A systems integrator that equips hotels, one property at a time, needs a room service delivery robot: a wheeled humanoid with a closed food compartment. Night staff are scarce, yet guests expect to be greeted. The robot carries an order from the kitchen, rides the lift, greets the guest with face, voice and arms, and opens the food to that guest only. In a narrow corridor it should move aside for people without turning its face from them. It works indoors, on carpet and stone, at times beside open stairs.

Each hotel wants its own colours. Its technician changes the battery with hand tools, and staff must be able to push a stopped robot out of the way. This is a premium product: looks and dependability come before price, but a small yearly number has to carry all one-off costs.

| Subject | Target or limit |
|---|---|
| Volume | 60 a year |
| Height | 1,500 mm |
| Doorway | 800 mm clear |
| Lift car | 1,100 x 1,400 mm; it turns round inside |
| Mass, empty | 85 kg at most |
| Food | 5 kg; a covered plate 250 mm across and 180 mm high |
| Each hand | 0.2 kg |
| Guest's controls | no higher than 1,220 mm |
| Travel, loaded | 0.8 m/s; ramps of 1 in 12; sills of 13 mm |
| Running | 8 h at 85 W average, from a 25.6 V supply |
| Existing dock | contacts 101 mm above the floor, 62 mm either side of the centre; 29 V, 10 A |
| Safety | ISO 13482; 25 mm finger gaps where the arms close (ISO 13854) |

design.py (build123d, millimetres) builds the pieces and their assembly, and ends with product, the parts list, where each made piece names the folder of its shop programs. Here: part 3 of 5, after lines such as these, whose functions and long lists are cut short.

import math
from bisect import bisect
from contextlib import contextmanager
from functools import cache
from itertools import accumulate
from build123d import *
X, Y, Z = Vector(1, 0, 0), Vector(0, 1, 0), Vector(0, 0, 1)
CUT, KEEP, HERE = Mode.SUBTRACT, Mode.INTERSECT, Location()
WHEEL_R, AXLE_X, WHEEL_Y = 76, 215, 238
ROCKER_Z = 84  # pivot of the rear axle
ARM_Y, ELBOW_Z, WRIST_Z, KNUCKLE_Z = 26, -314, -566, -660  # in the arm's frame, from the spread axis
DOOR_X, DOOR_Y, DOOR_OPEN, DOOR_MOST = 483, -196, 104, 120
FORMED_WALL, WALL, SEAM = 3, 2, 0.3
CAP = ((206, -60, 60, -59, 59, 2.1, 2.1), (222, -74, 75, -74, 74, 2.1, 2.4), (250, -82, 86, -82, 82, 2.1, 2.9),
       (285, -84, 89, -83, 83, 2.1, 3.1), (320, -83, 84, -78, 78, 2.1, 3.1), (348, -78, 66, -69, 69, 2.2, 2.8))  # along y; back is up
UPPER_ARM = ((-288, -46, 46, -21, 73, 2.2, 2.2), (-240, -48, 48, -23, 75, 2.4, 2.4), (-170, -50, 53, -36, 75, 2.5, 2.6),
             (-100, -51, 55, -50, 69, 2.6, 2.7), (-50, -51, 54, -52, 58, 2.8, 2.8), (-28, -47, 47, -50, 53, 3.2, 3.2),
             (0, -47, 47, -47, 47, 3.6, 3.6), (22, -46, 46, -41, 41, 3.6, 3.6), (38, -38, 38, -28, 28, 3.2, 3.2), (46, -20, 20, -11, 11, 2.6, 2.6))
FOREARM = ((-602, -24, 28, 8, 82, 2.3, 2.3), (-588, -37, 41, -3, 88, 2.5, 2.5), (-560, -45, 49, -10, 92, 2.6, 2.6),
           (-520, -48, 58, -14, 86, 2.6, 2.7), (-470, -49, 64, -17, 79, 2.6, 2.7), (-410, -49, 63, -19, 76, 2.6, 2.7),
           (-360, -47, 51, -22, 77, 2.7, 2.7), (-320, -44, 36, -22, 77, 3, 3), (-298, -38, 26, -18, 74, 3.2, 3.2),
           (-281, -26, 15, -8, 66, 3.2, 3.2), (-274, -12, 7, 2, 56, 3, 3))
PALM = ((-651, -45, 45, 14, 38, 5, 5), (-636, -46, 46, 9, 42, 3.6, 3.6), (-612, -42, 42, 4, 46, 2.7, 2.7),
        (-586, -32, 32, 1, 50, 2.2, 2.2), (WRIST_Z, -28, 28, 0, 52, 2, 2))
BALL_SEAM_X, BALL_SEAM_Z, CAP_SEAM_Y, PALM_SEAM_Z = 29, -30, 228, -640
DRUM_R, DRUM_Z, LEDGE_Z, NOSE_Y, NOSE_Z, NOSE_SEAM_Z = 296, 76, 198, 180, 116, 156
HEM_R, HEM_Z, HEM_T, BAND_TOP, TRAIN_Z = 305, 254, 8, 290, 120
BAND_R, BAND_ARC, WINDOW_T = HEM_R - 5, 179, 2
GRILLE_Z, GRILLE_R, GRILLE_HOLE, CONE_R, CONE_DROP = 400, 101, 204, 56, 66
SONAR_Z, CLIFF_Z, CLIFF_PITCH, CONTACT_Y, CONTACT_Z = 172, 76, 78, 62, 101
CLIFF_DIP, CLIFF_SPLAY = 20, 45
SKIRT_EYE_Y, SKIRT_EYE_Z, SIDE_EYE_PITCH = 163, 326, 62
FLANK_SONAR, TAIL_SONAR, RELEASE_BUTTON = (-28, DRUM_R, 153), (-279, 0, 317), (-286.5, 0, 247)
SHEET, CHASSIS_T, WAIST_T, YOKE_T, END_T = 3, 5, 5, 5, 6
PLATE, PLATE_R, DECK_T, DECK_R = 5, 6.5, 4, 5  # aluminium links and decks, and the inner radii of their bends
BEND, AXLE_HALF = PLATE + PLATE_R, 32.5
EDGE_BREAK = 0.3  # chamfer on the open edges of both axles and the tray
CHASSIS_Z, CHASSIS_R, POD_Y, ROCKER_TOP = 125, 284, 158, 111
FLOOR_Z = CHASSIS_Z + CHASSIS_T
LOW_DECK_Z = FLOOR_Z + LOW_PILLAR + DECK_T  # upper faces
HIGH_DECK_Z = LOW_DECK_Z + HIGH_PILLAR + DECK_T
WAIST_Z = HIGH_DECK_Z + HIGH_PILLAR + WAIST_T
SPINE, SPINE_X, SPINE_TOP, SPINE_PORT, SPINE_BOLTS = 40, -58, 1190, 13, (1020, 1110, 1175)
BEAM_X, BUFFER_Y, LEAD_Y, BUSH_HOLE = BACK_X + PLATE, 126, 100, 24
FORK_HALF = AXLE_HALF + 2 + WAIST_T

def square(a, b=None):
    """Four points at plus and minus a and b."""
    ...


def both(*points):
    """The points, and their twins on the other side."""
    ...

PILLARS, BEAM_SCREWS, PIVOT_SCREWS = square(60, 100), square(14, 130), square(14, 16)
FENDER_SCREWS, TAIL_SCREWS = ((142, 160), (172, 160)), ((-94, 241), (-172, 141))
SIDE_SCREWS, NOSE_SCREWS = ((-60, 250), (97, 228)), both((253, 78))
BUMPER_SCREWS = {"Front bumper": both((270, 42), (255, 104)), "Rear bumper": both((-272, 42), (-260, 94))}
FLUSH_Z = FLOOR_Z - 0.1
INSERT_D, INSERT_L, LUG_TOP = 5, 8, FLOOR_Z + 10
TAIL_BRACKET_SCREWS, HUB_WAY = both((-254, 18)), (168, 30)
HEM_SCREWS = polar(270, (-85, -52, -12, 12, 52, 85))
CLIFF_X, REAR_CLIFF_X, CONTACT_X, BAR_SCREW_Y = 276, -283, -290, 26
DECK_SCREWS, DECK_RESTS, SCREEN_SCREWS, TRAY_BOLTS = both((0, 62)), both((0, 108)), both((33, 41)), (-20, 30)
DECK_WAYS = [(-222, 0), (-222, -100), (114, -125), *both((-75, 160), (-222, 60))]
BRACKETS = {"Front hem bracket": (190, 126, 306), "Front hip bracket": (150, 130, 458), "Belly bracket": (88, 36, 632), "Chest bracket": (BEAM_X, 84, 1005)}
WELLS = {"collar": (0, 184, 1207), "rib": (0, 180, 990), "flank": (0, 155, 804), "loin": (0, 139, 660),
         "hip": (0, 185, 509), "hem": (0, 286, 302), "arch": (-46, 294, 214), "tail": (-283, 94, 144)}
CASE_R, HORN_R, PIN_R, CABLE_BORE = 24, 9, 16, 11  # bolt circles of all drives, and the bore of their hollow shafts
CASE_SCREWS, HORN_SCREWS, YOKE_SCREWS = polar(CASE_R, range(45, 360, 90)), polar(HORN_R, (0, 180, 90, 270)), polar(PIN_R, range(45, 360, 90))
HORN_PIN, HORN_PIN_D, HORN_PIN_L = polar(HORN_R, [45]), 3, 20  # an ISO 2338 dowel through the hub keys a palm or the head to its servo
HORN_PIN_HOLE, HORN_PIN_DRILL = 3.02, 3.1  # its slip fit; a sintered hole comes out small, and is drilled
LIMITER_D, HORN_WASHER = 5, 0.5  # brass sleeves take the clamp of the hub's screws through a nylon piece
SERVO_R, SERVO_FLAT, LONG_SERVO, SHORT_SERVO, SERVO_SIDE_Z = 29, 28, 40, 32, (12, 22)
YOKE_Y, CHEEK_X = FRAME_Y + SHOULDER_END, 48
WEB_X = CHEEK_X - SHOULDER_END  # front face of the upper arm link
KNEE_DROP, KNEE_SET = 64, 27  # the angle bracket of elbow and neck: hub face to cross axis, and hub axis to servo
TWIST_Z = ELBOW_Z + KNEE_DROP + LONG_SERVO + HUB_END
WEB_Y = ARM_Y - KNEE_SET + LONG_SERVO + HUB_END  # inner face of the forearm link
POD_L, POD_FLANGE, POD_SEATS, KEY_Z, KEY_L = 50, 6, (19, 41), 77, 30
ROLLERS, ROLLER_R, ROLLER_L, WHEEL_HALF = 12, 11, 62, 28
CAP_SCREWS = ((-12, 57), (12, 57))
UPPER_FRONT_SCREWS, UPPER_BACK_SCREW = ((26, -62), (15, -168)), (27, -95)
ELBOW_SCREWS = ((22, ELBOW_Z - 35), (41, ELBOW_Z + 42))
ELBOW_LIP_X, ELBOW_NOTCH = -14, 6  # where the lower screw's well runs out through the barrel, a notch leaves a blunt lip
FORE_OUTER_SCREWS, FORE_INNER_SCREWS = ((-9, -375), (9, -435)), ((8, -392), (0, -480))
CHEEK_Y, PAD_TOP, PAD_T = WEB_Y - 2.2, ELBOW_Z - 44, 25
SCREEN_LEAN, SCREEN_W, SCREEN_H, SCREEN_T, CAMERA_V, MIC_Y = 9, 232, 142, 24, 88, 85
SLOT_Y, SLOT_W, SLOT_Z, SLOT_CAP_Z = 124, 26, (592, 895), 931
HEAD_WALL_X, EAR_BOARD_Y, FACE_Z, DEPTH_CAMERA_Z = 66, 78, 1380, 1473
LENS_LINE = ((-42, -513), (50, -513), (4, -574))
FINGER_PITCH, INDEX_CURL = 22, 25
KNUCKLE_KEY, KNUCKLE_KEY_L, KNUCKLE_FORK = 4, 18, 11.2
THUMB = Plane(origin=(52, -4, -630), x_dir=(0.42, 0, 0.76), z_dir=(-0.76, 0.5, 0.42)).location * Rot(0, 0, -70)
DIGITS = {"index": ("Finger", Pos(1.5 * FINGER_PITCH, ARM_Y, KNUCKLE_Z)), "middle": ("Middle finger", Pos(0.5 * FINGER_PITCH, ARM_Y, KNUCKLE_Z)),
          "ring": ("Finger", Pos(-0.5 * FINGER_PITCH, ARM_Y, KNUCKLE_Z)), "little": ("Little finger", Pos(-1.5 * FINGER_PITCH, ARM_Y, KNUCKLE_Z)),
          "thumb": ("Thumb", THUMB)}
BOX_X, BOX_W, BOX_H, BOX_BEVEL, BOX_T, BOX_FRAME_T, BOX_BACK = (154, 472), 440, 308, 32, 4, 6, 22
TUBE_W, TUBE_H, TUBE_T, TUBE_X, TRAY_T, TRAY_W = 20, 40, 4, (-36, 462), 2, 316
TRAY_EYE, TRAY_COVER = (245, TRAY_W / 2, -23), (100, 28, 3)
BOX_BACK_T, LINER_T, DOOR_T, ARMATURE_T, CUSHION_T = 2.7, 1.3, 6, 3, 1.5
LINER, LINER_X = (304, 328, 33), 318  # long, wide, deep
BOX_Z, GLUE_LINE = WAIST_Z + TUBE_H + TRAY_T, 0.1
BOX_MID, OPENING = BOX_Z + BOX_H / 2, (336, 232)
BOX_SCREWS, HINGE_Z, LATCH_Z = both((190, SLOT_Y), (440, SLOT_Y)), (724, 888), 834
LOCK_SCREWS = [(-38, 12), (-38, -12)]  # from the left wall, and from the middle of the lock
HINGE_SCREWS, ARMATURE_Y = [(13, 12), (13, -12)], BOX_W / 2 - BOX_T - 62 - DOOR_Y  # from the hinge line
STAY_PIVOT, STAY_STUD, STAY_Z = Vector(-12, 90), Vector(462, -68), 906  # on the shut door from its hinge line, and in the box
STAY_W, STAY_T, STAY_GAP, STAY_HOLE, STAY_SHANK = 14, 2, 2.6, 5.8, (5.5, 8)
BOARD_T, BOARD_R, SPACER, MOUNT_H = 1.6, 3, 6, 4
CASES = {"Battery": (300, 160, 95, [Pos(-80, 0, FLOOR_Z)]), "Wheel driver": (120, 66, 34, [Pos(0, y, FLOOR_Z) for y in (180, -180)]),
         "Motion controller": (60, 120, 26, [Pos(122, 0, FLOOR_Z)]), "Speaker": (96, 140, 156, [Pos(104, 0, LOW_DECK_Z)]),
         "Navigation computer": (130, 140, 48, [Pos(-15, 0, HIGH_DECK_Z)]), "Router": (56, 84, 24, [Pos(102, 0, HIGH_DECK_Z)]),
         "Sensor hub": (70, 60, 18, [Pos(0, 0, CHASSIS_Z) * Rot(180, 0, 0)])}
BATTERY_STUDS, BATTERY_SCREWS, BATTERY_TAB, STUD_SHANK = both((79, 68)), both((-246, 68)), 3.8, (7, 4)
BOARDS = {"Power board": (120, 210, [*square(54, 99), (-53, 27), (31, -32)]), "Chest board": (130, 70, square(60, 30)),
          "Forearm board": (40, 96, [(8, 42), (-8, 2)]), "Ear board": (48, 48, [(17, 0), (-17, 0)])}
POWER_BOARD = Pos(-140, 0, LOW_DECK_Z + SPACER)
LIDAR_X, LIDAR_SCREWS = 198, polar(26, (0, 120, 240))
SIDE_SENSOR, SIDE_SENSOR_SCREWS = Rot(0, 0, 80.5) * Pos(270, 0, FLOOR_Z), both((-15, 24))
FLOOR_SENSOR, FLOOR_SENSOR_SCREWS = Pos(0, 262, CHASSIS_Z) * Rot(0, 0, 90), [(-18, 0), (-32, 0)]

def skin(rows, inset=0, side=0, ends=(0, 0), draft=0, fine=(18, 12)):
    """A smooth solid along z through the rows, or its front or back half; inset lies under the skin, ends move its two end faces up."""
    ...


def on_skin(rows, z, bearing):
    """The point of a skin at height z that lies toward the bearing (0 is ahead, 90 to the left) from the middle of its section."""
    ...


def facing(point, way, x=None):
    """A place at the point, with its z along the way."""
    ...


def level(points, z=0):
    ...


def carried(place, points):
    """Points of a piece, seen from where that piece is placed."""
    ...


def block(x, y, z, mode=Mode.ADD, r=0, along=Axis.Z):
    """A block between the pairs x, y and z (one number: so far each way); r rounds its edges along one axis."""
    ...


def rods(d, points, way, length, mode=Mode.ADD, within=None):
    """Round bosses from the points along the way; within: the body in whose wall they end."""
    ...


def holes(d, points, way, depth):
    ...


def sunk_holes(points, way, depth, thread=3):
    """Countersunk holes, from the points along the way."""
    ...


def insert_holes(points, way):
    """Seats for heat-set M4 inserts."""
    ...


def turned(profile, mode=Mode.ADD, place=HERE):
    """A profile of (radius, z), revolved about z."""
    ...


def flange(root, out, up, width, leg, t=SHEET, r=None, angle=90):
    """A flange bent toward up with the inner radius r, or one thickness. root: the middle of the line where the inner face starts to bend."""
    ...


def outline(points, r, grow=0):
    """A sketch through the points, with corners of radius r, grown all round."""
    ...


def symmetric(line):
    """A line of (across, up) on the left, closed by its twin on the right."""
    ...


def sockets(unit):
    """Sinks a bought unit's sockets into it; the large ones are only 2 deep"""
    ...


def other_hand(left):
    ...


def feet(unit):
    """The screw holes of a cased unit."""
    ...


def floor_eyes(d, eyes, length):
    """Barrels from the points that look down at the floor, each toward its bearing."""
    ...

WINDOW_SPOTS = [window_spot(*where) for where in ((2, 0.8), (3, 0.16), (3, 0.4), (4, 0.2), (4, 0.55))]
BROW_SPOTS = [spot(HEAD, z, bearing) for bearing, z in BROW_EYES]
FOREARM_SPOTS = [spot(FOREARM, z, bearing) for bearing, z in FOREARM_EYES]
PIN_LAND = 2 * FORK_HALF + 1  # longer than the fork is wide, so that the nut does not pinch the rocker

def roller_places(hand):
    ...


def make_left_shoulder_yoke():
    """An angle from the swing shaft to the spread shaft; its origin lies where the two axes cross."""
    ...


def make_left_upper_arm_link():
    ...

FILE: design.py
# ================================================================ arm shells and hands
def make_shoulder_cap():
    """A drum about the swing axis (z), open outward and downward (x) for the arm."""
    with BuildPart() as mouth:
        block((-66, 160), 57, (YOKE_Y + 14, 360), r=48)
    with BuildPart() as seam:  # round the cap's root
        block(100, 100, (CAP_SEAM_Y, CAP_SEAM_Y + 1.5))
        add(skin(CAP, 0.8), mode=CUT)
    with BuildPart() as cap:
        add(skin(CAP))
        fillet(cap.edges().group_by(Axis.Z)[-1], 6)
        add(seam.part, mode=CUT)
        add(skin(CAP, 2.5, ends=(2.5, -5)), mode=CUT)
        add(mouth.part, mode=CUT)
        block((-31, 160), 31, (190, 260), CUT, 30)
        block((20, 160), 57, (YOKE_Y - 1, 260), CUT)
        rods(9, [(-z, x, YOKE_Y) for x, z in CAP_SCREWS], -Z, 12, within=skin(CAP, 1, ends=(1, -1)))
        holes(2.7, [(-z, x, YOKE_Y) for x, z in CAP_SCREWS], -Z, 9)
    return cap.part


def recessed(points, way, wall):
    """Sunk screw wells from their seats out through a shell's wall."""
    rods(10, points, way, 90, within=wall)
    holes(3.4, points, way, 3)
    holes(6.5, [Vector(p) + way * 2.5 for p in points], way, 90)


def upper_arm_shell(side):
    add(skin(UPPER_ARM, 0, side, fine=(34, 12)))
    add(skin(UPPER_ARM, WALL, side, (-1, -WALL), fine=(34, 12)), mode=CUT)
    split(bisect_by=Plane(origin=(SEAM / 2 * side, 0, 0), z_dir=X * side))
    split(bisect_by=Plane(origin=(0, 0, ELBOW_Z + 51), z_dir=Z.rotate(Axis.Y, -12)))
    with BuildPart(mode=Mode.PRIVATE) as seams:  # one under the ball, and one over it on each side
        block(100, 100, (BALL_SEAM_Z, BALL_SEAM_Z + 1))
        block((BALL_SEAM_X * side, (BALL_SEAM_X + 1) * side), 100, (BALL_SEAM_Z, 60))
        add(skin(UPPER_ARM, 0.6, side, (0, -0.6), fine=(34, 12)), mode=CUT)
    add(seams.part, mode=CUT)
    return skin(UPPER_ARM, 1, fine=(34, 12))


@cache
def make_left_upper_arm_front():
    with BuildPart() as shell:
        wall, seats = upper_arm_shell(1), [(WEB_X, y, z) for y, z in UPPER_FRONT_SCREWS]
        rods(8, seats, X, 60, within=wall)
        holes(2.3, seats, X, 9)
        holes(46, [(30, 0, 0)], X, 30)
    return shell.part


@cache
def make_left_upper_arm_back():
    with BuildPart() as way:  # for the arm's cable, round the corner of the ball, with blunt edges
        block((-60, -28), (-60, -4), (-12, 60), r=3, along=Axis.X)
        block((-60, -28), 26, (-40, 25), CUT, 20, Axis.X)
    with BuildPart() as shell:
        wall = upper_arm_shell(-1)
        recessed([(WEB_X - PLATE, *UPPER_BACK_SCREW), (-SERVO_FLAT, ARM_Y, TWIST_Z - SERVO_SIDE_Z[1])], -X, wall)
        add(way.part, mode=CUT)
    return shell.part


@cache
def elbow(inset):
    """The elbow's barrel under a collar that turns in the upper arm, about the elbow's axis."""
    inner, outer = -23 + inset, WEB_Y - 3 - inset
    with BuildPart() as solid:
        rods(84 - 2 * inset, [(0, inner, ELBOW_Z)], Y, outer - inner)
        fillet(solid.edges().filter_by(GeomType.CIRCLE).sort_by(Axis.Y)[0], 10 - inset)
        rods(83 - 2 * inset, [(0, ARM_Y, ELBOW_Z)], Z, KNEE_DROP + 2 + inset)
        block(50, (outer, 80), (ELBOW_Z - 1, ELBOW_Z + 49.5 + inset), CUT)
    return solid.part


def elbow_shell(side):
    add(elbow(0))
    add(elbow(WALL), mode=CUT)
    holes(2 * SERVO_R + 2, [(0, 40, ELBOW_Z)], Y, 20)
    turned(((26, 0), (27, 0), (27, 0.6), (26, 0.6)), CUT, facing((0, -23, ELBOW_Z), Y))  # the seam of the round cap
    split(bisect_by=Plane(origin=(0, 0, 0), z_dir=X * side))
    return elbow(1)


@cache
def make_left_elbow_front():
    with BuildPart() as shell:
        wall, seats = elbow_shell(1), [(0, y, z) for y, z in ELBOW_SCREWS]
        rods(8, seats, X, 60, within=wall)
        holes(2.3, seats, X, 8)
    return shell.part


@cache
def make_left_elbow_back():
    with BuildPart() as shell:
        wall = elbow_shell(-1)
        recessed([(0, y, z) for y, z in ELBOW_SCREWS] + [(-SERVO_FLAT, ARM_Y - KNEE_SET + z, ELBOW_Z) for z in SERVO_SIDE_Z], -X, wall)
        with BuildSketch(Plane((ELBOW_LIP_X, *ELBOW_SCREWS[0]), X, -Z)):
            SlotOverall(20, ELBOW_NOTCH, align=(Align.MAX, Align.CENTER))
        extrude(amount=10, mode=CUT)
    return shell.part


def forearm(inset=0):
    return skin(FOREARM, inset, ends=(-inset, -inset), fine=(32, 12))


def forearm_shell(side):
    """The outer half (1) runs up over the elbow and down over the back of the hand."""
    add(forearm())
    add(forearm(WALL), mode=CUT)
    split(bisect_by=Plane(origin=(0, ARM_Y + SEAM / 2 * side, 0), z_dir=Y * side))
    split(bisect_by=Plane(origin=(0, ARM_Y, -572), z_dir=Z.rotate(Axis.X, -24)))
    holes(87, [(0, CHEEK_Y, ELBOW_Z)], -Y, 90)
    block((0, 80), (-40, CHEEK_Y), (PAD_TOP - PAD_T - SEAM * (side > 0), -260), CUT)
    block(80, (-40, CHEEK_Y), (ELBOW_Z - 22, -260), CUT)
    return forearm(1)


def lens_prism(grow):
    return Solid.extrude((Plane.XZ.offset(-WEB_Y) * outline(LENS_LINE, 13, grow)).face(), Y * 50)


@cache
def make_left_forearm_outer():
    with BuildPart() as guard:  # shuts the cheek toward the crook of the elbow
        block((SERVO_R, 80), (CHEEK_Y, CHEEK_Y + WALL), (PAD_TOP - PAD_T - WALL, ELBOW_Z))
        add(forearm(1), mode=KEEP)
    with BuildPart() as shell:
        wall, seats = forearm_shell(1), [(x, WEB_Y + PLATE, z) for x, z in FORE_OUTER_SCREWS]
        add(guard.part)
        rods(8, seats, Y, 40, within=wall)
        holes(2.3, seats, Y, 9)
        add(lens_prism(0.2), mode=CUT)
        with Locations(*FOREARM_SPOTS):
            Cylinder(8.15, 10, mode=CUT)
    return shell.part


@cache
def make_left_forearm_inner():
    under = (PAD_TOP - PAD_T - WALL, PAD_TOP - PAD_T)
    with BuildPart() as tongue:  # reaches into the outer half
        block((0, 80), (ARM_Y - 10, CHEEK_Y - SEAM), under)
        add(forearm(WALL + 0.5), mode=KEEP)
    with BuildPart() as shelf:  # carries the elbow pad
        block((0, 80), (-40, ARM_Y - SEAM / 2), under)
        add(forearm(1), mode=KEEP)
        add(tongue.part)
    with BuildPart() as shell:
        recessed([(x, WEB_Y, z) for x, z in FORE_INNER_SCREWS], -Y, forearm_shell(-1))
        add(shelf.part)
    return shell.part


def make_elbow_pad():
    """Soft closed-cell foam in the forearm's colour and outline; it is turned over for the right arm"""
    rim = [on_skin(FOREARM, PAD_TOP - PAD_T / 2, bearing) for bearing in (-90, -76, -62, -44, -26, 0, 26)]
    with BuildPart() as pad:
        with BuildSketch():
            with BuildLine():
                arcs = [ThreePointArc(*((p.X, p.Y) for p in rim[k:k + 3])) for k in (0, 2, 4)]
                Polyline(arcs[-1] @ 1, (0, rim[-1].Y), arcs[0] @ 0)
            make_face()
        extrude(amount=PAD_T / 2, both=True)
        block((SEAM, 80), (-40, CHEEK_Y - SEAM), PAD_T, KEEP)
    return pad.part


@cache
def make_left_forearm_lens():
    with BuildPart() as lens:
        add(lens_prism(3) & forearm(WALL))
        add(lens_prism(0) & forearm())
        add(forearm(WALL + 1.2), mode=CUT)
    return lens.part


@cache
def make_left_palm():
    with BuildPart() as seam:  # across the back of the hand
        block(60, (ARM_Y, 60), (PALM_SEAM_Z, PALM_SEAM_Z + 1))
        add(skin(PALM, 0.6), mode=CUT)
    with BuildPart() as palm:
        add(skin(PALM))
        add(seam.part, mode=CUT)
        turned(((0, 9), (12, 9), (13.5, 16), (16.5, 30), (15, 42), (0, 42)), place=THUMB)
        add(skin(PALM, 2.5, ends=(0, -PLATE)).split(Plane.XY.offset(KNUCKLE_Z + 26), Keep.TOP), mode=CUT)
        for _, knuckle in DIGITS.values():
            with Locations(knuckle * Pos(0, 0, 20)):
                Box(10.5, 12.4, 34, mode=CUT)
            with Locations(knuckle * facing((0, -8, 13), -Y)):
                Cylinder(1.2, 6, mode=CUT)
                Cylinder(2.3, 12, align=(Align.CENTER, Align.CENTER, Align.MIN), mode=CUT)
            with Locations(knuckle * Rot(0, 90, 0)):
                Cylinder(10.5, FINGER_PITCH + 4, mode=CUT)
        holes(CABLE_BORE, [(0, ARM_Y, WRIST_Z)], -Z, PLATE + 1)
        screws = [(x, ARM_Y + y) for x, y in HORN_SCREWS[:2]]
        holes(LIMITER_D - 0.05, level(screws, WRIST_Z), -Z, PLATE + 1)
        holes(7.6, level(screws, KNUCKLE_Z), Z, 40)  # the screws and their washers pass between the finger servos' walls
        holes(HORN_PIN_HOLE, [(x, ARM_Y - y, WRIST_Z) for x, y in HORN_PIN], -Z, PLATE + 1)
    return palm.part

def digit(length, curl=7):
    """Three slightly bent phalanges in one piece, down from the knuckle, which turns about x"""
    stations = ((1, 2.5), (0.97, 5.5), (0.88, 7.6), (0.74, 8.3), (0.69, 7.6), (0.63, 8.6), (0.46, 9), (0.41, 8.2), (0.35, 9.2))
    rows = [(-length * s, -r, r, -r - curl * s * s, r - curl * s * s, 2.5, 2.5) for s, r in stations]
    rows += [(0, -9.7, 9.7, -9.5, 9.5, 4, 4), (5, -9.5, 9.5, -8, 8, 4, 4), (8.5, -8.5, 8.5, -4, 4, 4, 4)]
    with BuildPart() as finger:
        add(skin(tuple(rows), fine=(30, 8)))
        with BuildSketch(Plane.YZ):  # a fork over the servo; a square key runs through both cheeks
            Circle(6.5)
            Polygon((6.5, 0), (6.5, 14), (-16, 14), (-16, -1.5), (-2.2, -6.1), align=None)
        extrude(amount=KNUCKLE_FORK / 2, both=True, mode=CUT)
        block(11, KNUCKLE_KEY / 2, KNUCKLE_KEY / 2, CUT)
        for way in (X, -X):  # the screws tighten on the key's ends, and leave the fork unpinched
            holes(7.6, [way * (KNUCKLE_KEY_L / 2 - 0.25)], way, 3)
    return finger.part


def make_finger():
    return digit(70)


def make_middle_finger():
    return digit(76)


def make_little_finger():
    return digit(60)


def make_thumb():
    return digit(58, 3)


def make_right_shoulder_yoke():
    return other_hand(make_left_shoulder_yoke())


def make_right_upper_arm_link():
    return other_hand(make_left_upper_arm_link())


def make_right_upper_arm_front():
    return other_hand(make_left_upper_arm_front())


def make_right_upper_arm_back():
    return other_hand(make_left_upper_arm_back())


def make_right_elbow_front():
    return other_hand(make_left_elbow_front())


def make_right_elbow_back():
    return other_hand(make_left_elbow_back())


def make_right_forearm_outer():
    return other_hand(make_left_forearm_outer())


def make_right_forearm_inner():
    return other_hand(make_left_forearm_inner())


def make_right_forearm_lens():
    return other_hand(make_left_forearm_lens())


def make_right_palm():
    return other_hand(make_left_palm())


# ================================================================ box
def box_outline(grow=0):
    y, z = BOX_W / 2, BOX_H / 2
    return outline(symmetric(((y - BOX_BEVEL, -z), (y, BOX_BEVEL - z), (y, z - BOX_BEVEL), (y - BOX_BEVEL, z))), 14, grow)


def make_tray_arm():
    with BuildPart() as tube:
        with BuildSketch(Plane.YZ.offset(TUBE_X[0])):
            Rectangle(TUBE_W, TUBE_H)
            Rectangle(TUBE_W - 2 * TUBE_T, TUBE_H - 2 * TUBE_T, mode=CUT)
        extrude(amount=TUBE_X[1] - TUBE_X[0])
        holes(5.5, [(x, 0) for x in TRAY_BOLTS], -Z, TUBE_H)
        holes(9, [(x, 0) for x in TRAY_BOLTS], Z, TUBE_H)  # the screws' heads pass, and bear on the lower wall
        holes(4, [(x, 0) for x, _ in BOX_SCREWS[::2]], Z, TUBE_H)
    return tube.part


def make_tube_cap():
    with BuildPart() as cap:
        block((0, 4), TUBE_W / 2, TUBE_H / 2, r=2, along=Axis.X)
        block((-10, 0), TUBE_W / 2 - TUBE_T + 0.02, TUBE_H / 2 - TUBE_T + 0.02, r=1, along=Axis.X)
    return cap.part


def bent_tray():
    with BuildPart() as tray:
        block(BOX_X, TRAY_W / 2 - 2 * TRAY_T, (0, TRAY_T))
        for side in (1, -1):
            flange((sum(BOX_X) / 2, (TRAY_W / 2 - 2 * TRAY_T) * side, 0), Y * side, -Z, BOX_X[1] - BOX_X[0], 36, TRAY_T)
        holes(4.5, BOX_SCREWS, Z, TRAY_T)
        holes(6, [TRAY_EYE], -Y, TRAY_W)
        block((BOX_X[0] + 50, BOX_X[1] - 50), 90, (0, TRAY_T), CUT, 20)
    return tray.part


def tray_window(tray):
    """The lower rim of the window in the tray's web."""
    return tray.faces().filter_by(Plane.XY).group_by(Axis.Z)[1][0].inner_wires().sort_by(SortBy.LENGTH)[-1]


def make_tray():
    """Its open cut edges are broken, as hands reach under the box."""
    with BuildPart() as tray:
        add(bent_tray())
        ends, rims = tray.faces().filter_by(Plane.YZ).group_by(Axis.X), tray.faces().group_by(Axis.Z)[0]
        chamfer([edge for edge in (ends[0] + ends[-1] + rims).edges() if edge.length > TRAY_T + EDGE_BREAK], EDGE_BREAK)
        chamfer(tray_window(tray.part).edges(), EDGE_BREAK)
    return tray.part


def make_tray_cover():
    """The slotted plate on each side of the tray."""
    with BuildPart() as cover:
        with BuildSketch():
            RectangleRounded(*TRAY_COVER[:2], 3)
            SlotOverall(14, 6, rotation=90, mode=CUT)
        extrude(amount=TRAY_COVER[2])
    return cover.part


def make_box_shell():
    """One sheet, bent hot; its ends meet under the floor."""
    with BuildPart() as shell:
        extrude(Plane.YZ.offset(BOX_X[0]) * box_outline(), BOX_X[1] - BOX_X[0])
        extrude(Plane.YZ.offset(BOX_X[0]) * box_outline(-BOX_T), BOX_X[1] - BOX_X[0], mode=CUT)
        block(BOX_X, SEAM, (-BOX_H, 0), CUT)
        with Locations(*level(BOX_SCREWS, BOX_T - BOX_H / 2)):
            Cone(2.25, 4.5, 2.25, align=(Align.CENTER, Align.CENTER, Align.MAX), mode=CUT)
        holes(4.5, level(BOX_SCREWS, -BOX_H / 2), Z, BOX_T)
    return shell.part


def box_dish(inset=0, past=0):
    """The back of the box as a solid, from its rim at z = 0: a short lip, then a bevel."""
    def rim(z, back):
        y, high, bevel = BOX_W / 2 - back, BOX_H / 2 - back, BOX_BEVEL - back * (2 - math.sqrt(2))
        return (Plane.XY.offset(z) * outline(symmetric(((y - bevel, -high), (y, bevel - high), (y, high - bevel), (y - bevel, high))), 14 - inset)).face()

    lip, knee = 5, inset * (math.sqrt(2) - 1)
    with BuildPart() as dish:
        loft([rim(-past, inset - 0.05 * past), rim(lip - knee, inset + 0.25), rim(BOX_BACK - inset, BOX_BACK - lip + knee + 0.25)], ruled=True)
        fillet(dish.edges().group_by(Axis.Z)[-1], 9 - inset)
    return dish.part


def make_box_back():
    with BuildPart() as back:
        add(box_dish())
        add(box_dish(BOX_BACK_T, 1), mode=CUT)
        holes(16.2, [(-SLOT_Y, LATCH_Z - BOX_MID)], Z, BOX_BACK)  # for the lock's socket
    return back.part


def make_box_frame():
    with BuildPart() as frame:
        with BuildSketch():
            add(box_outline())
            RectangleRounded(*OPENING, 14, mode=CUT)
        extrude(amount=BOX_FRAME_T)
        holes(3.4, [(DOOR_Y + y, z + step - BOX_MID) for z in HINGE_Z for y, step in HINGE_SCREWS], Z, BOX_FRAME_T)
        lock = [(BOX_W / 2 - BOX_T + y, LATCH_Z - BOX_MID + z) for y, z in LOCK_SCREWS]
        sunk_holes(level(lock, BOX_FRAME_T), -Z, BOX_FRAME_T)
    return frame.part


def make_door():
    """Shut, from its hinge line; the tongue below covers the end of the tray."""
    near, far, mid = 4.6, -2 * DOOR_Y - 12, -DOOR_Y
    edge = [(near, 672), (mid - TRAY_W / 2, 672), (mid - TRAY_W / 2, 612), (mid + TRAY_W / 2, 612), (mid + TRAY_W / 2, 672), (far, 672), (far, 936), (near, 936)]
    with BuildPart() as door:
        with BuildSketch(Plane.YZ) as panel:
            Polygon(*[(y, z - BOX_MID) for y, z in edge], align=None)
            corners = panel.vertices().group_by(Axis.Y)
            fillet(corners[0] + corners[1], 8)
            fillet(panel.vertices().group_by(Axis.Y)[-1], 22)
        extrude(amount=DOOR_T)
        holes(3.4, [(0, y, z + step - BOX_MID) for z in HINGE_Z for y, step in HINGE_SCREWS] + [(0, ARMATURE_Y, LATCH_Z - BOX_MID)], X, DOOR_T)
    return door.part


def liner_pan(inset=0, past=0):
    """The liner as a solid, upside down from its rim at z = 0."""
    length, width, depth = LINER

    def rim(z):
        back = inset + 0.1 * z
        return (Plane.XY.offset(z) * outline([(i * (length / 2 - back), k * (width / 2 - back)) for i, k in ((1, 1), (-1, 1), (-1, -1), (1, -1))], 20 - back)).face()

    with BuildPart() as pan:
        loft([rim(-past), rim(depth - inset)], ruled=True)
        fillet(pan.edges().group_by(Axis.Z)[-1], 9 - inset)
    return pan.part


def make_box_liner():  # a seamless pan, as deep as the sill is high, that holds spills and lifts out to be washed
    with BuildPart() as liner:
        add(liner_pan())
        add(liner_pan(LINER_T, 1), mode=CUT)
    return liner.part


def make_hinge_leaf():
    """The fixed leaf, with the pin."""
    with BuildPart() as leaf:
        block((-5, -3), (0, 20), 20)
        block(5, 4.3, 10, CUT)
        rods(3, [(0, 0, -20)], Z, 40)
        rods(8, [(0, 0, -20), (0, 0, 10)], Z, 10)
        sunk_holes([(-3, y, z) for y, z in HINGE_SCREWS], -X, 2)
    return leaf.part


def make_hinge_flap():
    with BuildPart() as flap:
        rods(8, [(0, 0, -9.95)], Z, 19.9)
        block((-2, 0), (0, 20), 9.95)
        block((-2, 0), (7, 20), 20)
        holes(3.05, [(0, 0, -10)], Z, 20)
        sunk_holes([(-2, y, z) for y, z in HINGE_SCREWS], X, 2)
    return flap.part


def stay_line(angle):
    """From the stay's pivot on the door, opened so far, to its stud in the box."""
    return STAY_STUD - Vector(DOOR_X, DOOR_Y) - STAY_PIVOT.rotate(Axis.Z, -angle)


def make_door_stay():
    near, far = stay_line(0).length - 2, stay_line(DOOR_MOST).length - (STAY_HOLE - STAY_SHANK[0]) / 2
    with BuildPart() as stay:
        with BuildSketch():
            SlotCenterPoint((far / 2, 0), (far, 0), STAY_W)
            SlotCenterPoint(((near + far) / 2, 0), (far, 0), STAY_HOLE, mode=CUT)
            Circle(STAY_HOLE / 2, mode=CUT)
        extrude(amount=STAY_T)
    return stay.part


CLEVIS = (STAY_GAP - STAY_SHANK[1] + 0.3, STAY_GAP + INSERT_L + 2.5)  # foot and top of both lugs, from the stay's lower face


def clevis_holes():
    """The shoulder screw passes the lower cheek, and tightens on an insert in the upper one."""
    holes(STAY_SHANK[0] + 0.1, [(0, 0)], -Z, -CLEVIS[0])
    insert_holes([(0, 0, STAY_GAP)], Z)


def make_door_lug():  # bonded on, so that the door's face stays plain
    face = -STAY_PIVOT.X
    with BuildPart() as lug:
        extrude(Plane.XY.offset(CLEVIS[0]) * outline(((face, -20), (face, 20), (-7, 7), (-7, -7)), 3), CLEVIS[1] - CLEVIS[0])
        block((face - 4, face), 32, (-13, 16), r=6, along=Axis.X)
        block((-10, face - 4), 30, (0, STAY_GAP), CUT)
        clevis_holes()
    return lug.part


def make_roof_lug():  # bonded into the corner between the box's frame and its roof
    face, roof = BOX_X[1] - STAY_STUD.X, BOX_Z + BOX_H - BOX_T - STAY_Z
    with BuildPart() as lug:
        block((-22, face), (-22, 10), CLEVIS, r=4)
        with Locations(facing((0, 0, 0), Z, stay_line(DOOR_MOST))):
            Box(80, 36, STAY_GAP, align=(Align.CENTER, Align.CENTER, Align.MIN), mode=CUT)
        block((face - 80, face), (-36, 24), (roof - 3, roof), r=4)
        block((face - 3, face), (-32, 20), (BOX_MID + OPENING[1] / 2 - STAY_Z, roof))
        for y in (-18, 2):
            with BuildSketch(Plane.XZ.offset(-y)):
                Polygon((-22, CLEVIS[1]), (face, CLEVIS[1]), (face, roof), (face - 76, roof), align=None)
            extrude(amount=-4)
        clevis_holes()
    return lug.part


def make_door_lock():
    """A holding magnet with a door sensor, on the left wall; its origin lies in the corner behind the frame."""
    with BuildPart() as lock:
        block((-82, 0), (-30, 0), 28, r=3, along=Axis.Y)
        block((-20, 0), (-74, -28), 20)
        block((0, DOOR_X - BOX_X[1] - ARMATURE_T - CUSHION_T), (-74, -50), 20)
        holes(3, [(0, y, z) for y, z in LOCK_SCREWS], -X, 8)
    return lock.part


def make_lock_plate():  # it rocks on a rubber washer, and so lies flat on the magnet
    with BuildPart() as plate:
        block((-ARMATURE_T, 0), 12, 20, r=2, along=Axis.X)
        sunk_holes([(-ARMATURE_T, 0, 0)], X, ARMATURE_T)
    return plate.part


def make_box_socket():  # for an M8 plug; its mouth is only 2 deep
    with BuildPart() as body:
        turned(((0, -12), (8, -12), (8, 0), (10, 0), (10, 1.5), (5.7, 1.5), (5.7, -0.5), (0, -0.5)))
    return body.part


# ================================================================ boards and bought electric units
def board(name):
    length, width, screws = BOARDS[name]
    with BuildPart() as bare:
        with BuildSketch():
            RectangleRounded(length, width, BOARD_R)
        extrude(amount=BOARD_T)
        holes(3.2, screws, Z, BOARD_T)
    return bare.part


def make_power_board():
    return board("Power board")


def make_chest_board():
    return board("Chest board")


def make_forearm_board():
    return board("Forearm board")


def make_ear_board():
    return board("Ear board")


def make_case(unit, fins=0):
    length, width, height, _ = CASES[unit]
    with BuildPart() as case:
        block(length / 2, width / 2, (0, height), r=4)
        for x, y in feet(unit):
            block((x - 7, x + 7), (0, y + math.copysign(6, y)), (0, 3), r=2)
        holes(4.5, feet(unit), Z, 3)
        if fins:
            with Locations((0, 0, height)), GridLocations(0, (width - 12) / fins, 1, fins):
                Box(length - 44, 4, 12, mode=CUT)
        if unit == "Speaker":
            turned(((0, -14), (18, -20), (52, -3), (CONE_R, -3), (CONE_R, 0), (0, 0)), CUT, facing((length / 2, 0, height - CONE_DROP), X))
        sockets(unit)
    return case.part


def make_battery():
    length, width, height, (place,) = CASES["Battery"]
    forks, eyes = (carried(place.inverse(), level(points, FLOOR_Z)) for points in (BATTERY_STUDS, BATTERY_SCREWS))
    with BuildPart() as pack:
        block(length / 2, width / 2, (0, height), r=4)
        for x, y, _ in forks + eyes:
            block((0, x + math.copysign(9, x)), (y - 11, y + 11), (0, BATTERY_TAB), r=4)
        holes(5.5, eyes, Z, BATTERY_TAB)
        with BuildSketch():
            with Locations(*(p + X * 6 for p in forks)):
                SlotCenterToCenter(13, STUD_SHANK[0] + 0.4)
            with Locations(*(p + X * 10 for p in forks)):
                Rectangle(11, 11, rotation=45)  # lead-in
        extrude(amount=BATTERY_TAB, mode=CUT)
        block((-length / 2 - 30, 0), 50, (45, 57), r=8)  # handle
        block((-length / 2 - 22, -length / 2), 42, (45, 57), CUT, 4)
        sockets("Battery")
    return pack.part


def make_lidar():
    with BuildPart() as lidar:
        turned(((0, -52), (29, -52), (32, -48), (33, -22), (36, -22), (36, 0), (0, 0)))
        holes(3, LIDAR_SCREWS, -Z, 7)
        sockets("Lidar")
    return lidar.part


def make_sonar():
    with BuildPart() as sonar:
        turned(((0, -22), (10, -22), (10, 0), (12.5, 0), (12, 2), (7, 2), (7, 1), (0, 1)))
        sockets("Sonar")
    return sonar.part


def make_cliff_sensor_bar():
    with BuildPart() as bar:
        block((-18, 0), CLIFF_PITCH - 3, 11, r=3)
        floor_eyes(16, [((-3, 0, 0), 0), *(((-8, (CLIFF_PITCH - 10) * side, 0), CLIFF_SPLAY * side) for side in (1, -1))], 16)
        holes(3.2, both((0, BAR_SCREW_Y, 0)), -X, 3)
        holes(7, both((-2.5, BAR_SCREW_Y, 0)), -X, 20)
        sockets("Cliff sensor bar")
    return bar.part


def make_floor_sensor():
    with BuildPart() as sensor:
        block(8, 16, (-62, 0), r=3)
        block((-39, 0), 9, (-3, 0), r=2)
        floor_eyes(14, [((0, 8 * side, -53), CLIFF_SPLAY * side) for side in (1, -1)], 18)
        holes(4.5, FLOOR_SENSOR_SCREWS, -Z, 3)
        sockets("Floor sensor")
    return sensor.part


def make_charging_block():
    with BuildPart() as bar:
        block((0, 16), CONTACT_Y + 15, 11)
        for side in (1, -1):
            block((-27, 0), ((CONTACT_Y - 15) * side, (CONTACT_Y + 15) * side), 8)
        rods(10, [(0, 0, 0)], -X, 13)  # the receiver for the dock's beacon
        holes(3.2, both((0, BAR_SCREW_Y, 0)), X, 3)
        holes(7, both((2.5, BAR_SCREW_Y, 0)), X, 20)
        sockets("Charging block")
    return bar.part


def make_side_sensor():
    with BuildPart() as sensor:
        block(8, 43, (0, 28), r=2)
        block((-21, 0), 32, (0, 3), r=2)
        for side in (1, -1):
            block((0, 19), ((SIDE_EYE_PITCH / 2 - 9) * side, (SIDE_EYE_PITCH / 2 + 9) * side), (7, 25))
        holes(4.5, SIDE_SENSOR_SCREWS, Z, 3)
        sockets("Side sensor")
    return sensor.part


def make_skirt_sensor():
    with BuildPart() as sensor:
        turned(((0, -5), (4.8, -5), (4.8, 0), (9.5, 0), (9.5, 60), (8, 62), (5, 62), (5, 61), (0, 61)), place=facing((0, 0, 0), X))
        block((0, 8), 14, 7, r=3, along=Axis.X)
        holes(3, both((0, 10, 0)), X, 7)
        sockets("Skirt sensor")
    return sensor.part


def make_screen():
    with BuildPart() as screen:
        block(SCREEN_W / 2, SCREEN_H / 2, (-SCREEN_T, 0), r=10)
        block(108.5, 68, (-0.2, 0), CUT, 4)  # the display, 10.1 inch
        holes(4, level(square(37.5), -SCREEN_T), Z, 9)
        sockets("Screen")
    return screen.part


def make_chest_camera():
    with BuildPart() as bar:
        block(MIC_Y + 7, 9, (0, 14), r=3)
        rods(10, [(y, 3, 14) for y in (-MIC_Y, 0, MIC_Y)], Z, 4)
        holes(3, [(30, 0), (-30, 0)], Z, 7)
        sockets("Chest camera")
    return bar.part


def make_face_display():
    with BuildPart() as display:
        block((0, 12), 54, 30, r=4, along=Axis.X)
        holes(30, both((11.6, 30, 12)), X, 1)
        holes(3, both((0, 46, 20)), X, 7)
        sockets("Face display")
    return display.part


def make_depth_camera():
    with BuildPart() as camera:
        block((0, 22), 54, 10, r=6, along=Axis.X)
        for x, y, z in (place.position for place in BROW_SPOTS[:3]):  # each lens ends close behind its window
            rods(8, [(22, y, z - DEPTH_CAMERA_Z)], X, x - HEAD_WALL_X - 25.5)
        holes(3, both((0, 30, 0)), X, 7)
        sockets("Depth camera")
    return camera.part


def make_button(unit, radius, height):
    """A 22 mm panel button."""
    with BuildPart() as button:
        turned(((0, -30), (10, -30), (10, -16), (11, -16), (11, 0), (14, 0), (14, height - 4), (radius, height - 4), (radius, height - 2), (radius - 5, height), (0, height)))
        sockets(unit)
    return button.part


def make_release_button():
    """A key switch: only the staff can lift the brakes, and they get their key back only with the brakes on."""
    with BuildPart() as switch:
        add(make_button("Release button", 15, 6))
        turned(((6, 5.5), (6.5, 5.5), (6.5, 6), (6, 6)), CUT)
        block(0.9, 3.5, (-10, 6), CUT)  # keyway
    return switch.part


# ================================================================ standard parts
def make_ring(bore, outside, width):
    """A bearing ring, a board spacer or, with no bore, a disc."""
    with BuildPart() as ring:
        turned(((bore / 2, 0), (outside / 2, 0), (outside / 2, width), (bore / 2, width)))
    return ring.part


def make_snap_bush(panel):
    """Eight barbed fingers catch behind a panel of that thickness."""
    r, barb = BUSH_HOLE / 2, -panel - 0.1
    with BuildPart() as bush:
        turned(((r - 1.2, barb - 2), (r - 0.4, barb - 2), (r + 0.4, barb), (r - 0.1, barb), (r - 0.1, 0), (r + 2, 0), (r + 2, 1.5), (r - 0.2, 1.5), (r - 1.2, 0.5)))
        with PolarLocations(r, 8):
            Box(6, 1, 10, align=(Align.CENTER, Align.CENTER, Align.MAX), mode=CUT)
    return bush.part


def make_spring_pin():
    with BuildPart() as pin:
        turned(((1.2, -10), (1.75, -10), (2.02, -9.3), (2.02, 0), (1.2, 0)))
        block((0, 3), 0.1, 11, CUT)
    return pin.part


def make_tie_mount():
    with BuildPart() as base:
        block(5, 5, (0, 1.2), r=1)
        block(3.5, 2, (0, MOUNT_H))
        block(1.6, 3, (1.2, MOUNT_H - 1.2), CUT)
    return base.part


def make_screw(d, length, head, high, form):
    r, rim = d / 2, head / 2
    top = {"cap": ((r, 0), (rim, 0), (rim, high), (0, high)), "button": ((r, 0), (rim, 0), (rim, 0.3), (0.8 * rim, 0.6 * high), (0.4 * rim, high), (0, high)),
           "sunk": ((r, -high), (rim, 0), (0, 0))}[form]
    with BuildPart() as screw:
        turned(((0, -length), (0.8 * r, -length), (r, 0.2 * r - length), *top))
        with BuildSketch(Plane.XY.offset(top[-1][1])):
            RegularPolygon(0.33 * d, 6)
        extrude(amount=-0.4 * d, mode=CUT)
    return screw.part


def make_shoulder_screw(d, length, shank, head):
    """DIN 923; shank and head are (diameter, height), and the shoulder bears at z = 0."""
    r, top = d / 2, shank[1] + head[1]
    with BuildPart() as screw:
        turned(((0, -length), (0.8 * r, -length), (r, 0.2 * r - length), (r, 0), (shank[0] / 2, 0), (shank[0] / 2, shank[1]), (head[0] / 2, shank[1]),
                (head[0] / 2, top), (0, top)))
        block(head[0], d / 8, (top - head[1] / 2, top), CUT)
    return screw.part


def make_hub_pin():
    with BuildPart() as pin:
        rods(HORN_PIN_D + 0.01, [(0, 0)], Z, HORN_PIN_L)  # m6
        chamfer(pin.edges().filter_by(GeomType.CIRCLE), 0.3)
    return pin.part


def make_nut(d, across, high):
    with BuildPart() as nut:
        with BuildSketch():
            RegularPolygon(across / 2, 6, major_radius=False)
            Circle(d / 2, mode=CUT)
        extrude(amount=high)
    return nut.part


def make_cap_nut():
    with BuildPart() as nut:
        add(make_nut(3, 5.5, 2.4))
        turned(((1.5, 2.4), (2.6, 2.4), (2.6, 3.6), (2.1, 5), (1, 5.8), (0, 6), (0, 3.6), (1.5, 3.6)))
    return nut.part


# ================================================================ where each copy goes, in the order of assembly
PLACES, BODIES, JOINS, JOINTS, LOOPS, DRIVES, STEPS, HARNESSES = {}, {"frame": []}, [], [], [], [], [[]], []


class Fitter:
    """Fits copies to one body, in one frame of the left side; with side = -1 it fits their twins on the right."""

    def __init__(self, body="frame", frame=HERE, side=1):
        self.body, self.frame, self.side, self.hand = body, frame, side, "left" if side > 0 else "right"

    def at(self, place=HERE, body=None):
        return Fitter(body or self.body, self.frame * place, self.side)

    def point(self, p=(0, 0, 0)):
        x, y, z = (self.frame * Pos(*p)).position
        return [round(x, 3), round(y * self.side, 3), round(z, 3)]

    def way(self, v):
        x, y, z = (self.frame * Pos(*v)).position - self.frame.position
        return [round(x, 6), round(y * self.side, 6), round(z, 6)]

    def copy(self, piece, place=HERE, twin=HERE):
        """A copy at its place; a * in the name stands for Left or Right, and twin turns the copy on the right."""
        piece, where = piece.replace("*", self.hand.title()), Plane(self.frame * place)
        origin, x, z = (Vector(v.X, v.Y * self.side, v.Z) for v in (where.origin, where.x_dir, where.z_dir))
        PLACES.setdefault(piece, []).append(facing(origin, z, x) * (twin if self.side < 0 else HERE))
        BODIES.setdefault(self.body, []).append(name := f"{piece}-{len(PLACES[piece])}")
        return name

    def step(self, names, way, travel=60):
        if isinstance(way, list):
            STEPS[-1].append({"put": names, "path": [self.way(move) for move in way]})
        else:
            STEPS[-1].append({"put": names, "from": self.way(way), "travel": travel} if STEPS[-1] else {"put": names})

    def put(self, piece, place=HERE, way=Z, travel=60, twin=HERE, **joins):
        self.step([name := self.copy(piece, place, twin)], way, travel)
        JOINS.extend([name, other, kind] for kind, other in joins.items())
        return name

    def screws(self, piece, points, way, travel=None, then=()):
        """Screws, nuts or spacers that bear at the points, and come from the way; then: further moves out to the open."""
        travel = travel or SCREWS[piece][2] + 4
        self.step([self.copy(piece, facing(p, way)) for p in points], [way * travel, *then] if then else way, travel)

    @contextmanager
    def bench(self, name, way, travel=100):
        """What is built on the bench, and then fitted as one."""
        STEPS.append([])
        yield
        steps = STEPS.pop()
        STEPS[-1].append({"group": name, "steps": steps})
        self.step(["@" + name], way, travel)

    def inserts(self, host, points, way, travel=INSERT_L + 4):
        """Heat-set inserts, flush at the points."""
        self.step(names := [self.copy("Insert M4", facing(p, way)) for p in points], way, travel)
        JOINS.extend([name, host, "press"] for name in names)

    def bearing(self, size, z, moving, way, shaft, travel=90):
        """Pressed on its shaft by the inner ring."""
        rings = [self.copy(f"Bearing {size} outer ring", Pos(0, 0, z)), moving.copy(f"Bearing {size} inner ring", Pos(0, 0, z))]
        self.step(rings, way, travel)
        JOINS.append([rings[1], shaft, "press"])

    def axis(self, name, moving, span, motor, rated, peak, speed, about=Z, brake=False):
        """A driven hinge through this frame's origin; the right one turns as the mirror image of the left."""
        JOINTS.append({"name": name, "type": "hinge", "on": self.body, "moves": moving.body, "at": self.point(),
                       "axis": [v * self.side for v in self.way(about)], **({"range": span} if span else {})})
        DRIVES.append({"joint": name, "by": motor, "rated": rated, "peak": peak, "speed": speed, "brake": brake})


# Screws: standard, diameter, length, head diameter, head height, form.
SCREWS = {"Screw M2x6": ("ISO7045 M2x6", 2, 6, 4, 1.6, "button"),
          **{f"Screw M3x{n}": (f"ISO7380 M3x{n}", 3, n, 5.7, 1.65, "button") for n in (8, 10, 12)},
          **{f"Screw M4x{n}": (f"ISO7380 M4x{n}", 4, n, 7.6, 2.2, "button") for n in (8, 10, 12, 16, 20, 40)},
          **{f"Screw M{d}x{n}": (f"ISO4762 M{d}x{n}", d, n, head, d, "cap")
             for d, n, head in ((3, 22, 5.5), (5, 8, 8.5), (5, 10, 8.5), (5, 12, 8.5), (8, 16, 13))},
          **{f"Sunk screw M{d}x{n}": (f"ISO10642 M{d}x{n}", d, n, 2.24 * d, 0.62 * d, "sunk") for d, n in ((3, 12), (3, 16), (4, 10), (4, 12), (5, 10), (6, 16))},
          "Shell screw": ("TAPPING 2.9x9.5", 2.9, 9.5, 5.5, 2.4, "button"), "Link screw": ("TAPPING 2.9x13", 2.9, 13, 5.5, 2.4, "button"),
          "Bracket screw": ("TAPPING 3.5x13", 3.5, 13, 6.6, 2.9, "button")}


def fit_wheel(axle, end, hand):
    """Gearmotor, bearing pod and mecanum wheel at one end of an axle beam."""
    name = f"{end} {axle.hand} wheel"
    fixed = axle.at(facing((0, POD_Y, 0), Y, -Z))
    moving, face = fixed.at(body=name), Pos(0, 0, -END_T)
    fixed.step(motor := [fixed.copy("Wheel gearmotor", face), moving.copy("Wheel gearmotor shaft", face)], [Z * -21, X * 80])
    with fixed.bench(name + " pod", Z, 40):
        shaft = moving.put("Wheel shaft")
        fixed.bearing(6002, POD_SEATS[0], moving, Z, shaft)
        moving.put("Bearing spacer", Pos(0, 0, POD_SEATS[0] + 9), travel=90)
        fixed.put("Wheel pod", travel=120)
        fixed.bearing(6002, POD_SEATS[1], moving, Z, shaft)
        moving.put("Key", Pos(4.5, 0, KEY_Z), X, 10, press=shaft)
    fixed.screws("Screw M4x20", level(CASE_SCREWS, POD_FLANGE), Z)
    wheel = moving.at(Pos(0, 0, WHEEL_Y - POD_Y))
    hub = wheel.copy("Left hand wheel" if hand * axle.side > 0 else "Right hand wheel")
    wheel.step([hub, *(wheel.copy("Left hand roller" if hand * axle.side > 0 else "Right hand roller", place) for place in roller_places(hand))], Z, 80)
    wheel.put("Hub cap", Pos(0, 0, WHEEL_HALF))
    wheel.screws("Sunk screw M6x16", [(0, 0, WHEEL_HALF + 6)], Z)
    fixed.axis(name, moving, None, motor, 3.8, 8, 720, brake=True)


def fit_axle_beam(axle, beam, plate):
    """MIG welded in a jig, and zinc plated as one."""
    name = axle.put(beam)
    for side in (1, -1):
        axle.put(plate, facing((0, POD_Y * side, 0), Y * side, -Z), Y * side, 10, weld=name)
    return name


def fit_cases(*units):
    for unit in units:
        for place in CASES[unit][3]:
            case = Fitter(frame=place)
            case.put(unit, travel=160)
            washer = 0.8 * (unit == "Sensor hub")  # keeps the screws' tips off the battery
            if washer:
                case.screws("Washer M4", level(feet(unit), 3), Z, 20)
            case.screws("Screw M4x8", level(feet(unit), 3 + washer), Z)


def fit_battery():
    """Last before the rear skirt, so that it is changed with nothing else taken off."""
    fit = Fitter()
    fit.put("Battery", CASES["Battery"][3][0], -X, 420)
    fit.screws("Screw M5x10", level(BATTERY_SCREWS, FLOOR_Z + BATTERY_TAB), Z, 160)


def fit_board(fit, name):
    fit.screws("Board spacer", level(BOARDS[name][2], -SPACER), Z, 10)
    fit.put(name, travel=30)
    fit.screws("Screw M3x12", level(BOARDS[name][2], BOARD_T), Z)


def fit_bumpers():
    fit = Fitter()
    for name, way, x in (("Front bumper", X, CLIFF_X), ("Rear bumper", -X, REAR_CLIFF_X)):
        with fit.bench(name.lower(), way, 80):
            bumper = fit.put(name)
            fit.inserts(bumper, level(BUMPER_SCREWS[name], CHASSIS_Z), Z)
            fit.put(name.replace("bumper", "safety edge"), way=way, glue=bumper)
            bars = [("Cliff sensor bar", (x, 0, CLIFF_Z), way)]
            if x < 0:
                bars.append(("Charging block", (CONTACT_X, 0, CONTACT_Z), X))
                fit.inserts(bumper, both(WELLS["tail"]), way)
                fit.put("Sensor window", facing((-304, 0, CONTACT_Z), way), way, 15, glue=bumper)
            for bar, (x, _, z), ahead in bars:
                fit.put(bar, facing((x, 0, z), Z, ahead), -way)
                fit.screws("Shell screw", both((x - 2.5 * way.X, BAR_SCREW_Y, z)), -way, 30)
        screw, seat = ("Sunk screw M4x12", FLUSH_Z) if x < 0 else ("Screw M4x12", FLOOR_Z)
        fit.screws(screw, level(BUMPER_SCREWS[name], seat), Z)


def fit_cover(fit, piece, screws, way, sonar=None, lugs=()):
    """A cover of the base, screwed from below."""
    with fit.bench(piece.replace("*", fit.hand).lower(), way, 130):
        cover = fit.put(piece)
        fit.inserts(cover, level(screws, FLOOR_Z), -Z)
        if lugs:
            fit.inserts(cover, lugs, -X)
        if sonar:
            fit.put("Sonar", facing(sonar, way, Z), way, glue=cover)
    fit.screws("Screw M4x12", level(screws, CHASSIS_Z), -Z, 90)

def fit_base():
    fit, sides = Fitter(), [Fitter(side=side) for side in (1, -1)]
    chassis = fit.put("Chassis plate", Pos(0, 0, CHASSIS_Z))
    front, rear = Pos(AXLE_X, 0, WHEEL_R), Pos(-AXLE_X, 0, WHEEL_R)
    with fit.bench("front axle", -Z):
        fit_axle_beam(fit.at(front), "Front axle", "Axle end plate")
    fit.at(Pos(AXLE_X, 0, 0)).screws("Screw M5x8", level(BEAM_SCREWS, CHASSIS_Z - SHEET), -Z)
    for side in sides:
        side.put("Rocker buffer", Pos(-AXLE_X, BUFFER_Y, CHASSIS_Z - 7), -Z, glue=chassis)
        for x in (AXLE_X, -AXLE_X):
            side.put("Chassis bush", Pos(x, LEAD_Y, FLOOR_Z), snap=chassis)
        fit_wheel(side.at(front), "front", 1)
    pivot = fit.at(Pos(-AXLE_X, 0, ROCKER_Z))
    pivot.put("Rocker fork", way=-Z)
    pivot.screws("Sunk screw M5x10", level(PIVOT_SCREWS, FLUSH_Z - ROCKER_Z), Z)
    JOINTS.append({"name": "rocker", "type": "hinge", "on": "frame", "moves": "rocker", "at": pivot.point(), "axis": [1, 0, 0], "range": [-3, 3], "holds_by": "load"})
    with fit.bench("rear axle", -Z):
        beam = fit_axle_beam(fit.at(rear, "rocker"), "Rocker", "Rocker end plate")
        for way in (X, -X):
            pivot.at(body="rocker").put("Rocker bush", facing(way * AXLE_HALF, way), way, 15, press=beam)
        for side in sides:
            fit_wheel(side.at(rear, "rocker"), "rear", -1)
    pivot.put("Rocker pin", facing(X * -FORK_HALF, X), -X, 110)
    pivot.screws("Washer M10", [X * (PIN_LAND - FORK_HALF)], X, 20)
    pivot.screws("Lock nut M10", [X * (PIN_LAND - FORK_HALF + 2)], X, 20)
    fit.screws("Low pillar", level(PILLARS, FLOOR_Z), Z, 20)
    fit.screws("Screw M8x16", level(PILLARS, CHASSIS_Z), -Z)
    fit.screws("Battery stud", level(BATTERY_STUDS, FLOOR_Z), Z, 20)
    fit_cases("Wheel driver", "Motion controller", "Sensor hub")
    fit.put("Chassis bush", Pos(*HUB_WAY, FLOOR_Z), snap=chassis)
    fit_bumpers()
    for side in sides:
        side.put("Side sensor", SIDE_SENSOR)
        side.at(SIDE_SENSOR).screws("Screw M4x8", level(SIDE_SENSOR_SCREWS, 3), Z)
        side.put("Floor sensor", FLOOR_SENSOR, -Z)
        side.at(FLOOR_SENSOR).screws("Screw M4x8", level(FLOOR_SENSOR_SCREWS, -3), -Z)
        fit_cover(side, "* front fender", FENDER_SCREWS, Z)
        fit_cover(side, "* rear fender", TAIL_SCREWS, Z)
        fit_cover(side, "* side panel", SIDE_SCREWS, Y, FLANK_SONAR, [WELLS["arch"]])
    fit_cover(fit, "Nose panel", NOSE_SCREWS, X, (DRUM_R, 0, SONAR_Z))
    with fit.bench("low deck", Z):
        deck = fit.put("Low deck", Pos(0, 0, LOW_DECK_Z))
        for x, y in DECK_WAYS:
            fit.put("Deck bush", Pos(x, y, LOW_DECK_Z), snap=deck)
        ring = fit.put("Hem ring", Pos(0, 0, HEM_Z), -Z)
        fit.screws("Screw M4x12", level(HEM_SCREWS, LOW_DECK_Z), Z)
        fit.put("Hem band", Pos(0, 0, HEM_Z + HEM_T), glue=ring)
        for side in sides:
            for place in WINDOW_SPOTS:
                side.put("Window cleat", place * Pos(0, 0, -WINDOW_T), -Z, 20, glue=ring)
        lidar = fit.at(Pos(LIDAR_X, 0, LOW_DECK_Z - DECK_T))
        lidar.put("Lidar", way=-Z)
        lidar.screws("Screw M3x8", level(LIDAR_SCREWS, DECK_T), Z)
        for side in sides:
            eye = side.at(Pos(BRACKETS["Front hem bracket"][0], SKIRT_EYE_Y, SKIRT_EYE_Z))
            eye.put("Skirt sensor", way=X)
            eye.screws("Screw M3x8", both((-DECK_T, 10, 0)), -X)
    fit.put("Lidar window", Pos(0, 0, LEDGE_Z), X, 320)
    for side in sides:
        for place in WINDOW_SPOTS:
            side.at(place).screws("Shell screw", [(0, 0, 0)], Z, 60)
    with fit.bench("tail bracket", -X):
        bracket = fit.put("Tail bracket")
        fit.put("Sonar", facing(TAIL_SONAR, -X, Z), -X, glue=bracket)
        fit.put("Release button", facing(RELEASE_BUTTON, -X, Y), -X)
        fit.put("Button nut", facing(Vector(RELEASE_BUTTON) + X * 6, X, Y), X, 35)
    fit.screws("Screw M4x10", level(TAIL_BRACKET_SCREWS, LOW_DECK_Z + 5), Z)
    fit_cases("Speaker")
    fit_board(fit.at(POWER_BOARD), "Power board")
    fit.screws("High pillar", level(PILLARS, LOW_DECK_Z), Z, 20)
    fit.put("High deck", Pos(0, 0, HIGH_DECK_Z))
    fit_cases("Navigation computer", "Router")
    fit.screws("High pillar", level(PILLARS, HIGH_DECK_Z), Z, 20)
    with fit.bench("spine", Z):
        fit.put("Waist plate", Pos(0, 0, WAIST_Z))
        fit.put("Spine", Pos(SPINE_X, 0, WAIST_Z))
        fit.screws("Screw M5x12", [(SPINE_X + x, y, WAIST_Z - WAIST_T) for x, y in square(SPINE_PORT)], -Z)
    fit.screws("Lock nut M8", level(PILLARS, WAIST_Z), Z, 20)
    for side in sides:
        side.put("Tray arm", Pos(0, SLOT_Y, WAIST_Z + TUBE_H / 2))
        side.screws("Screw M5x10", [(x, SLOT_Y, WAIST_Z + TUBE_T) for x in TRAY_BOLTS], Z, 50)
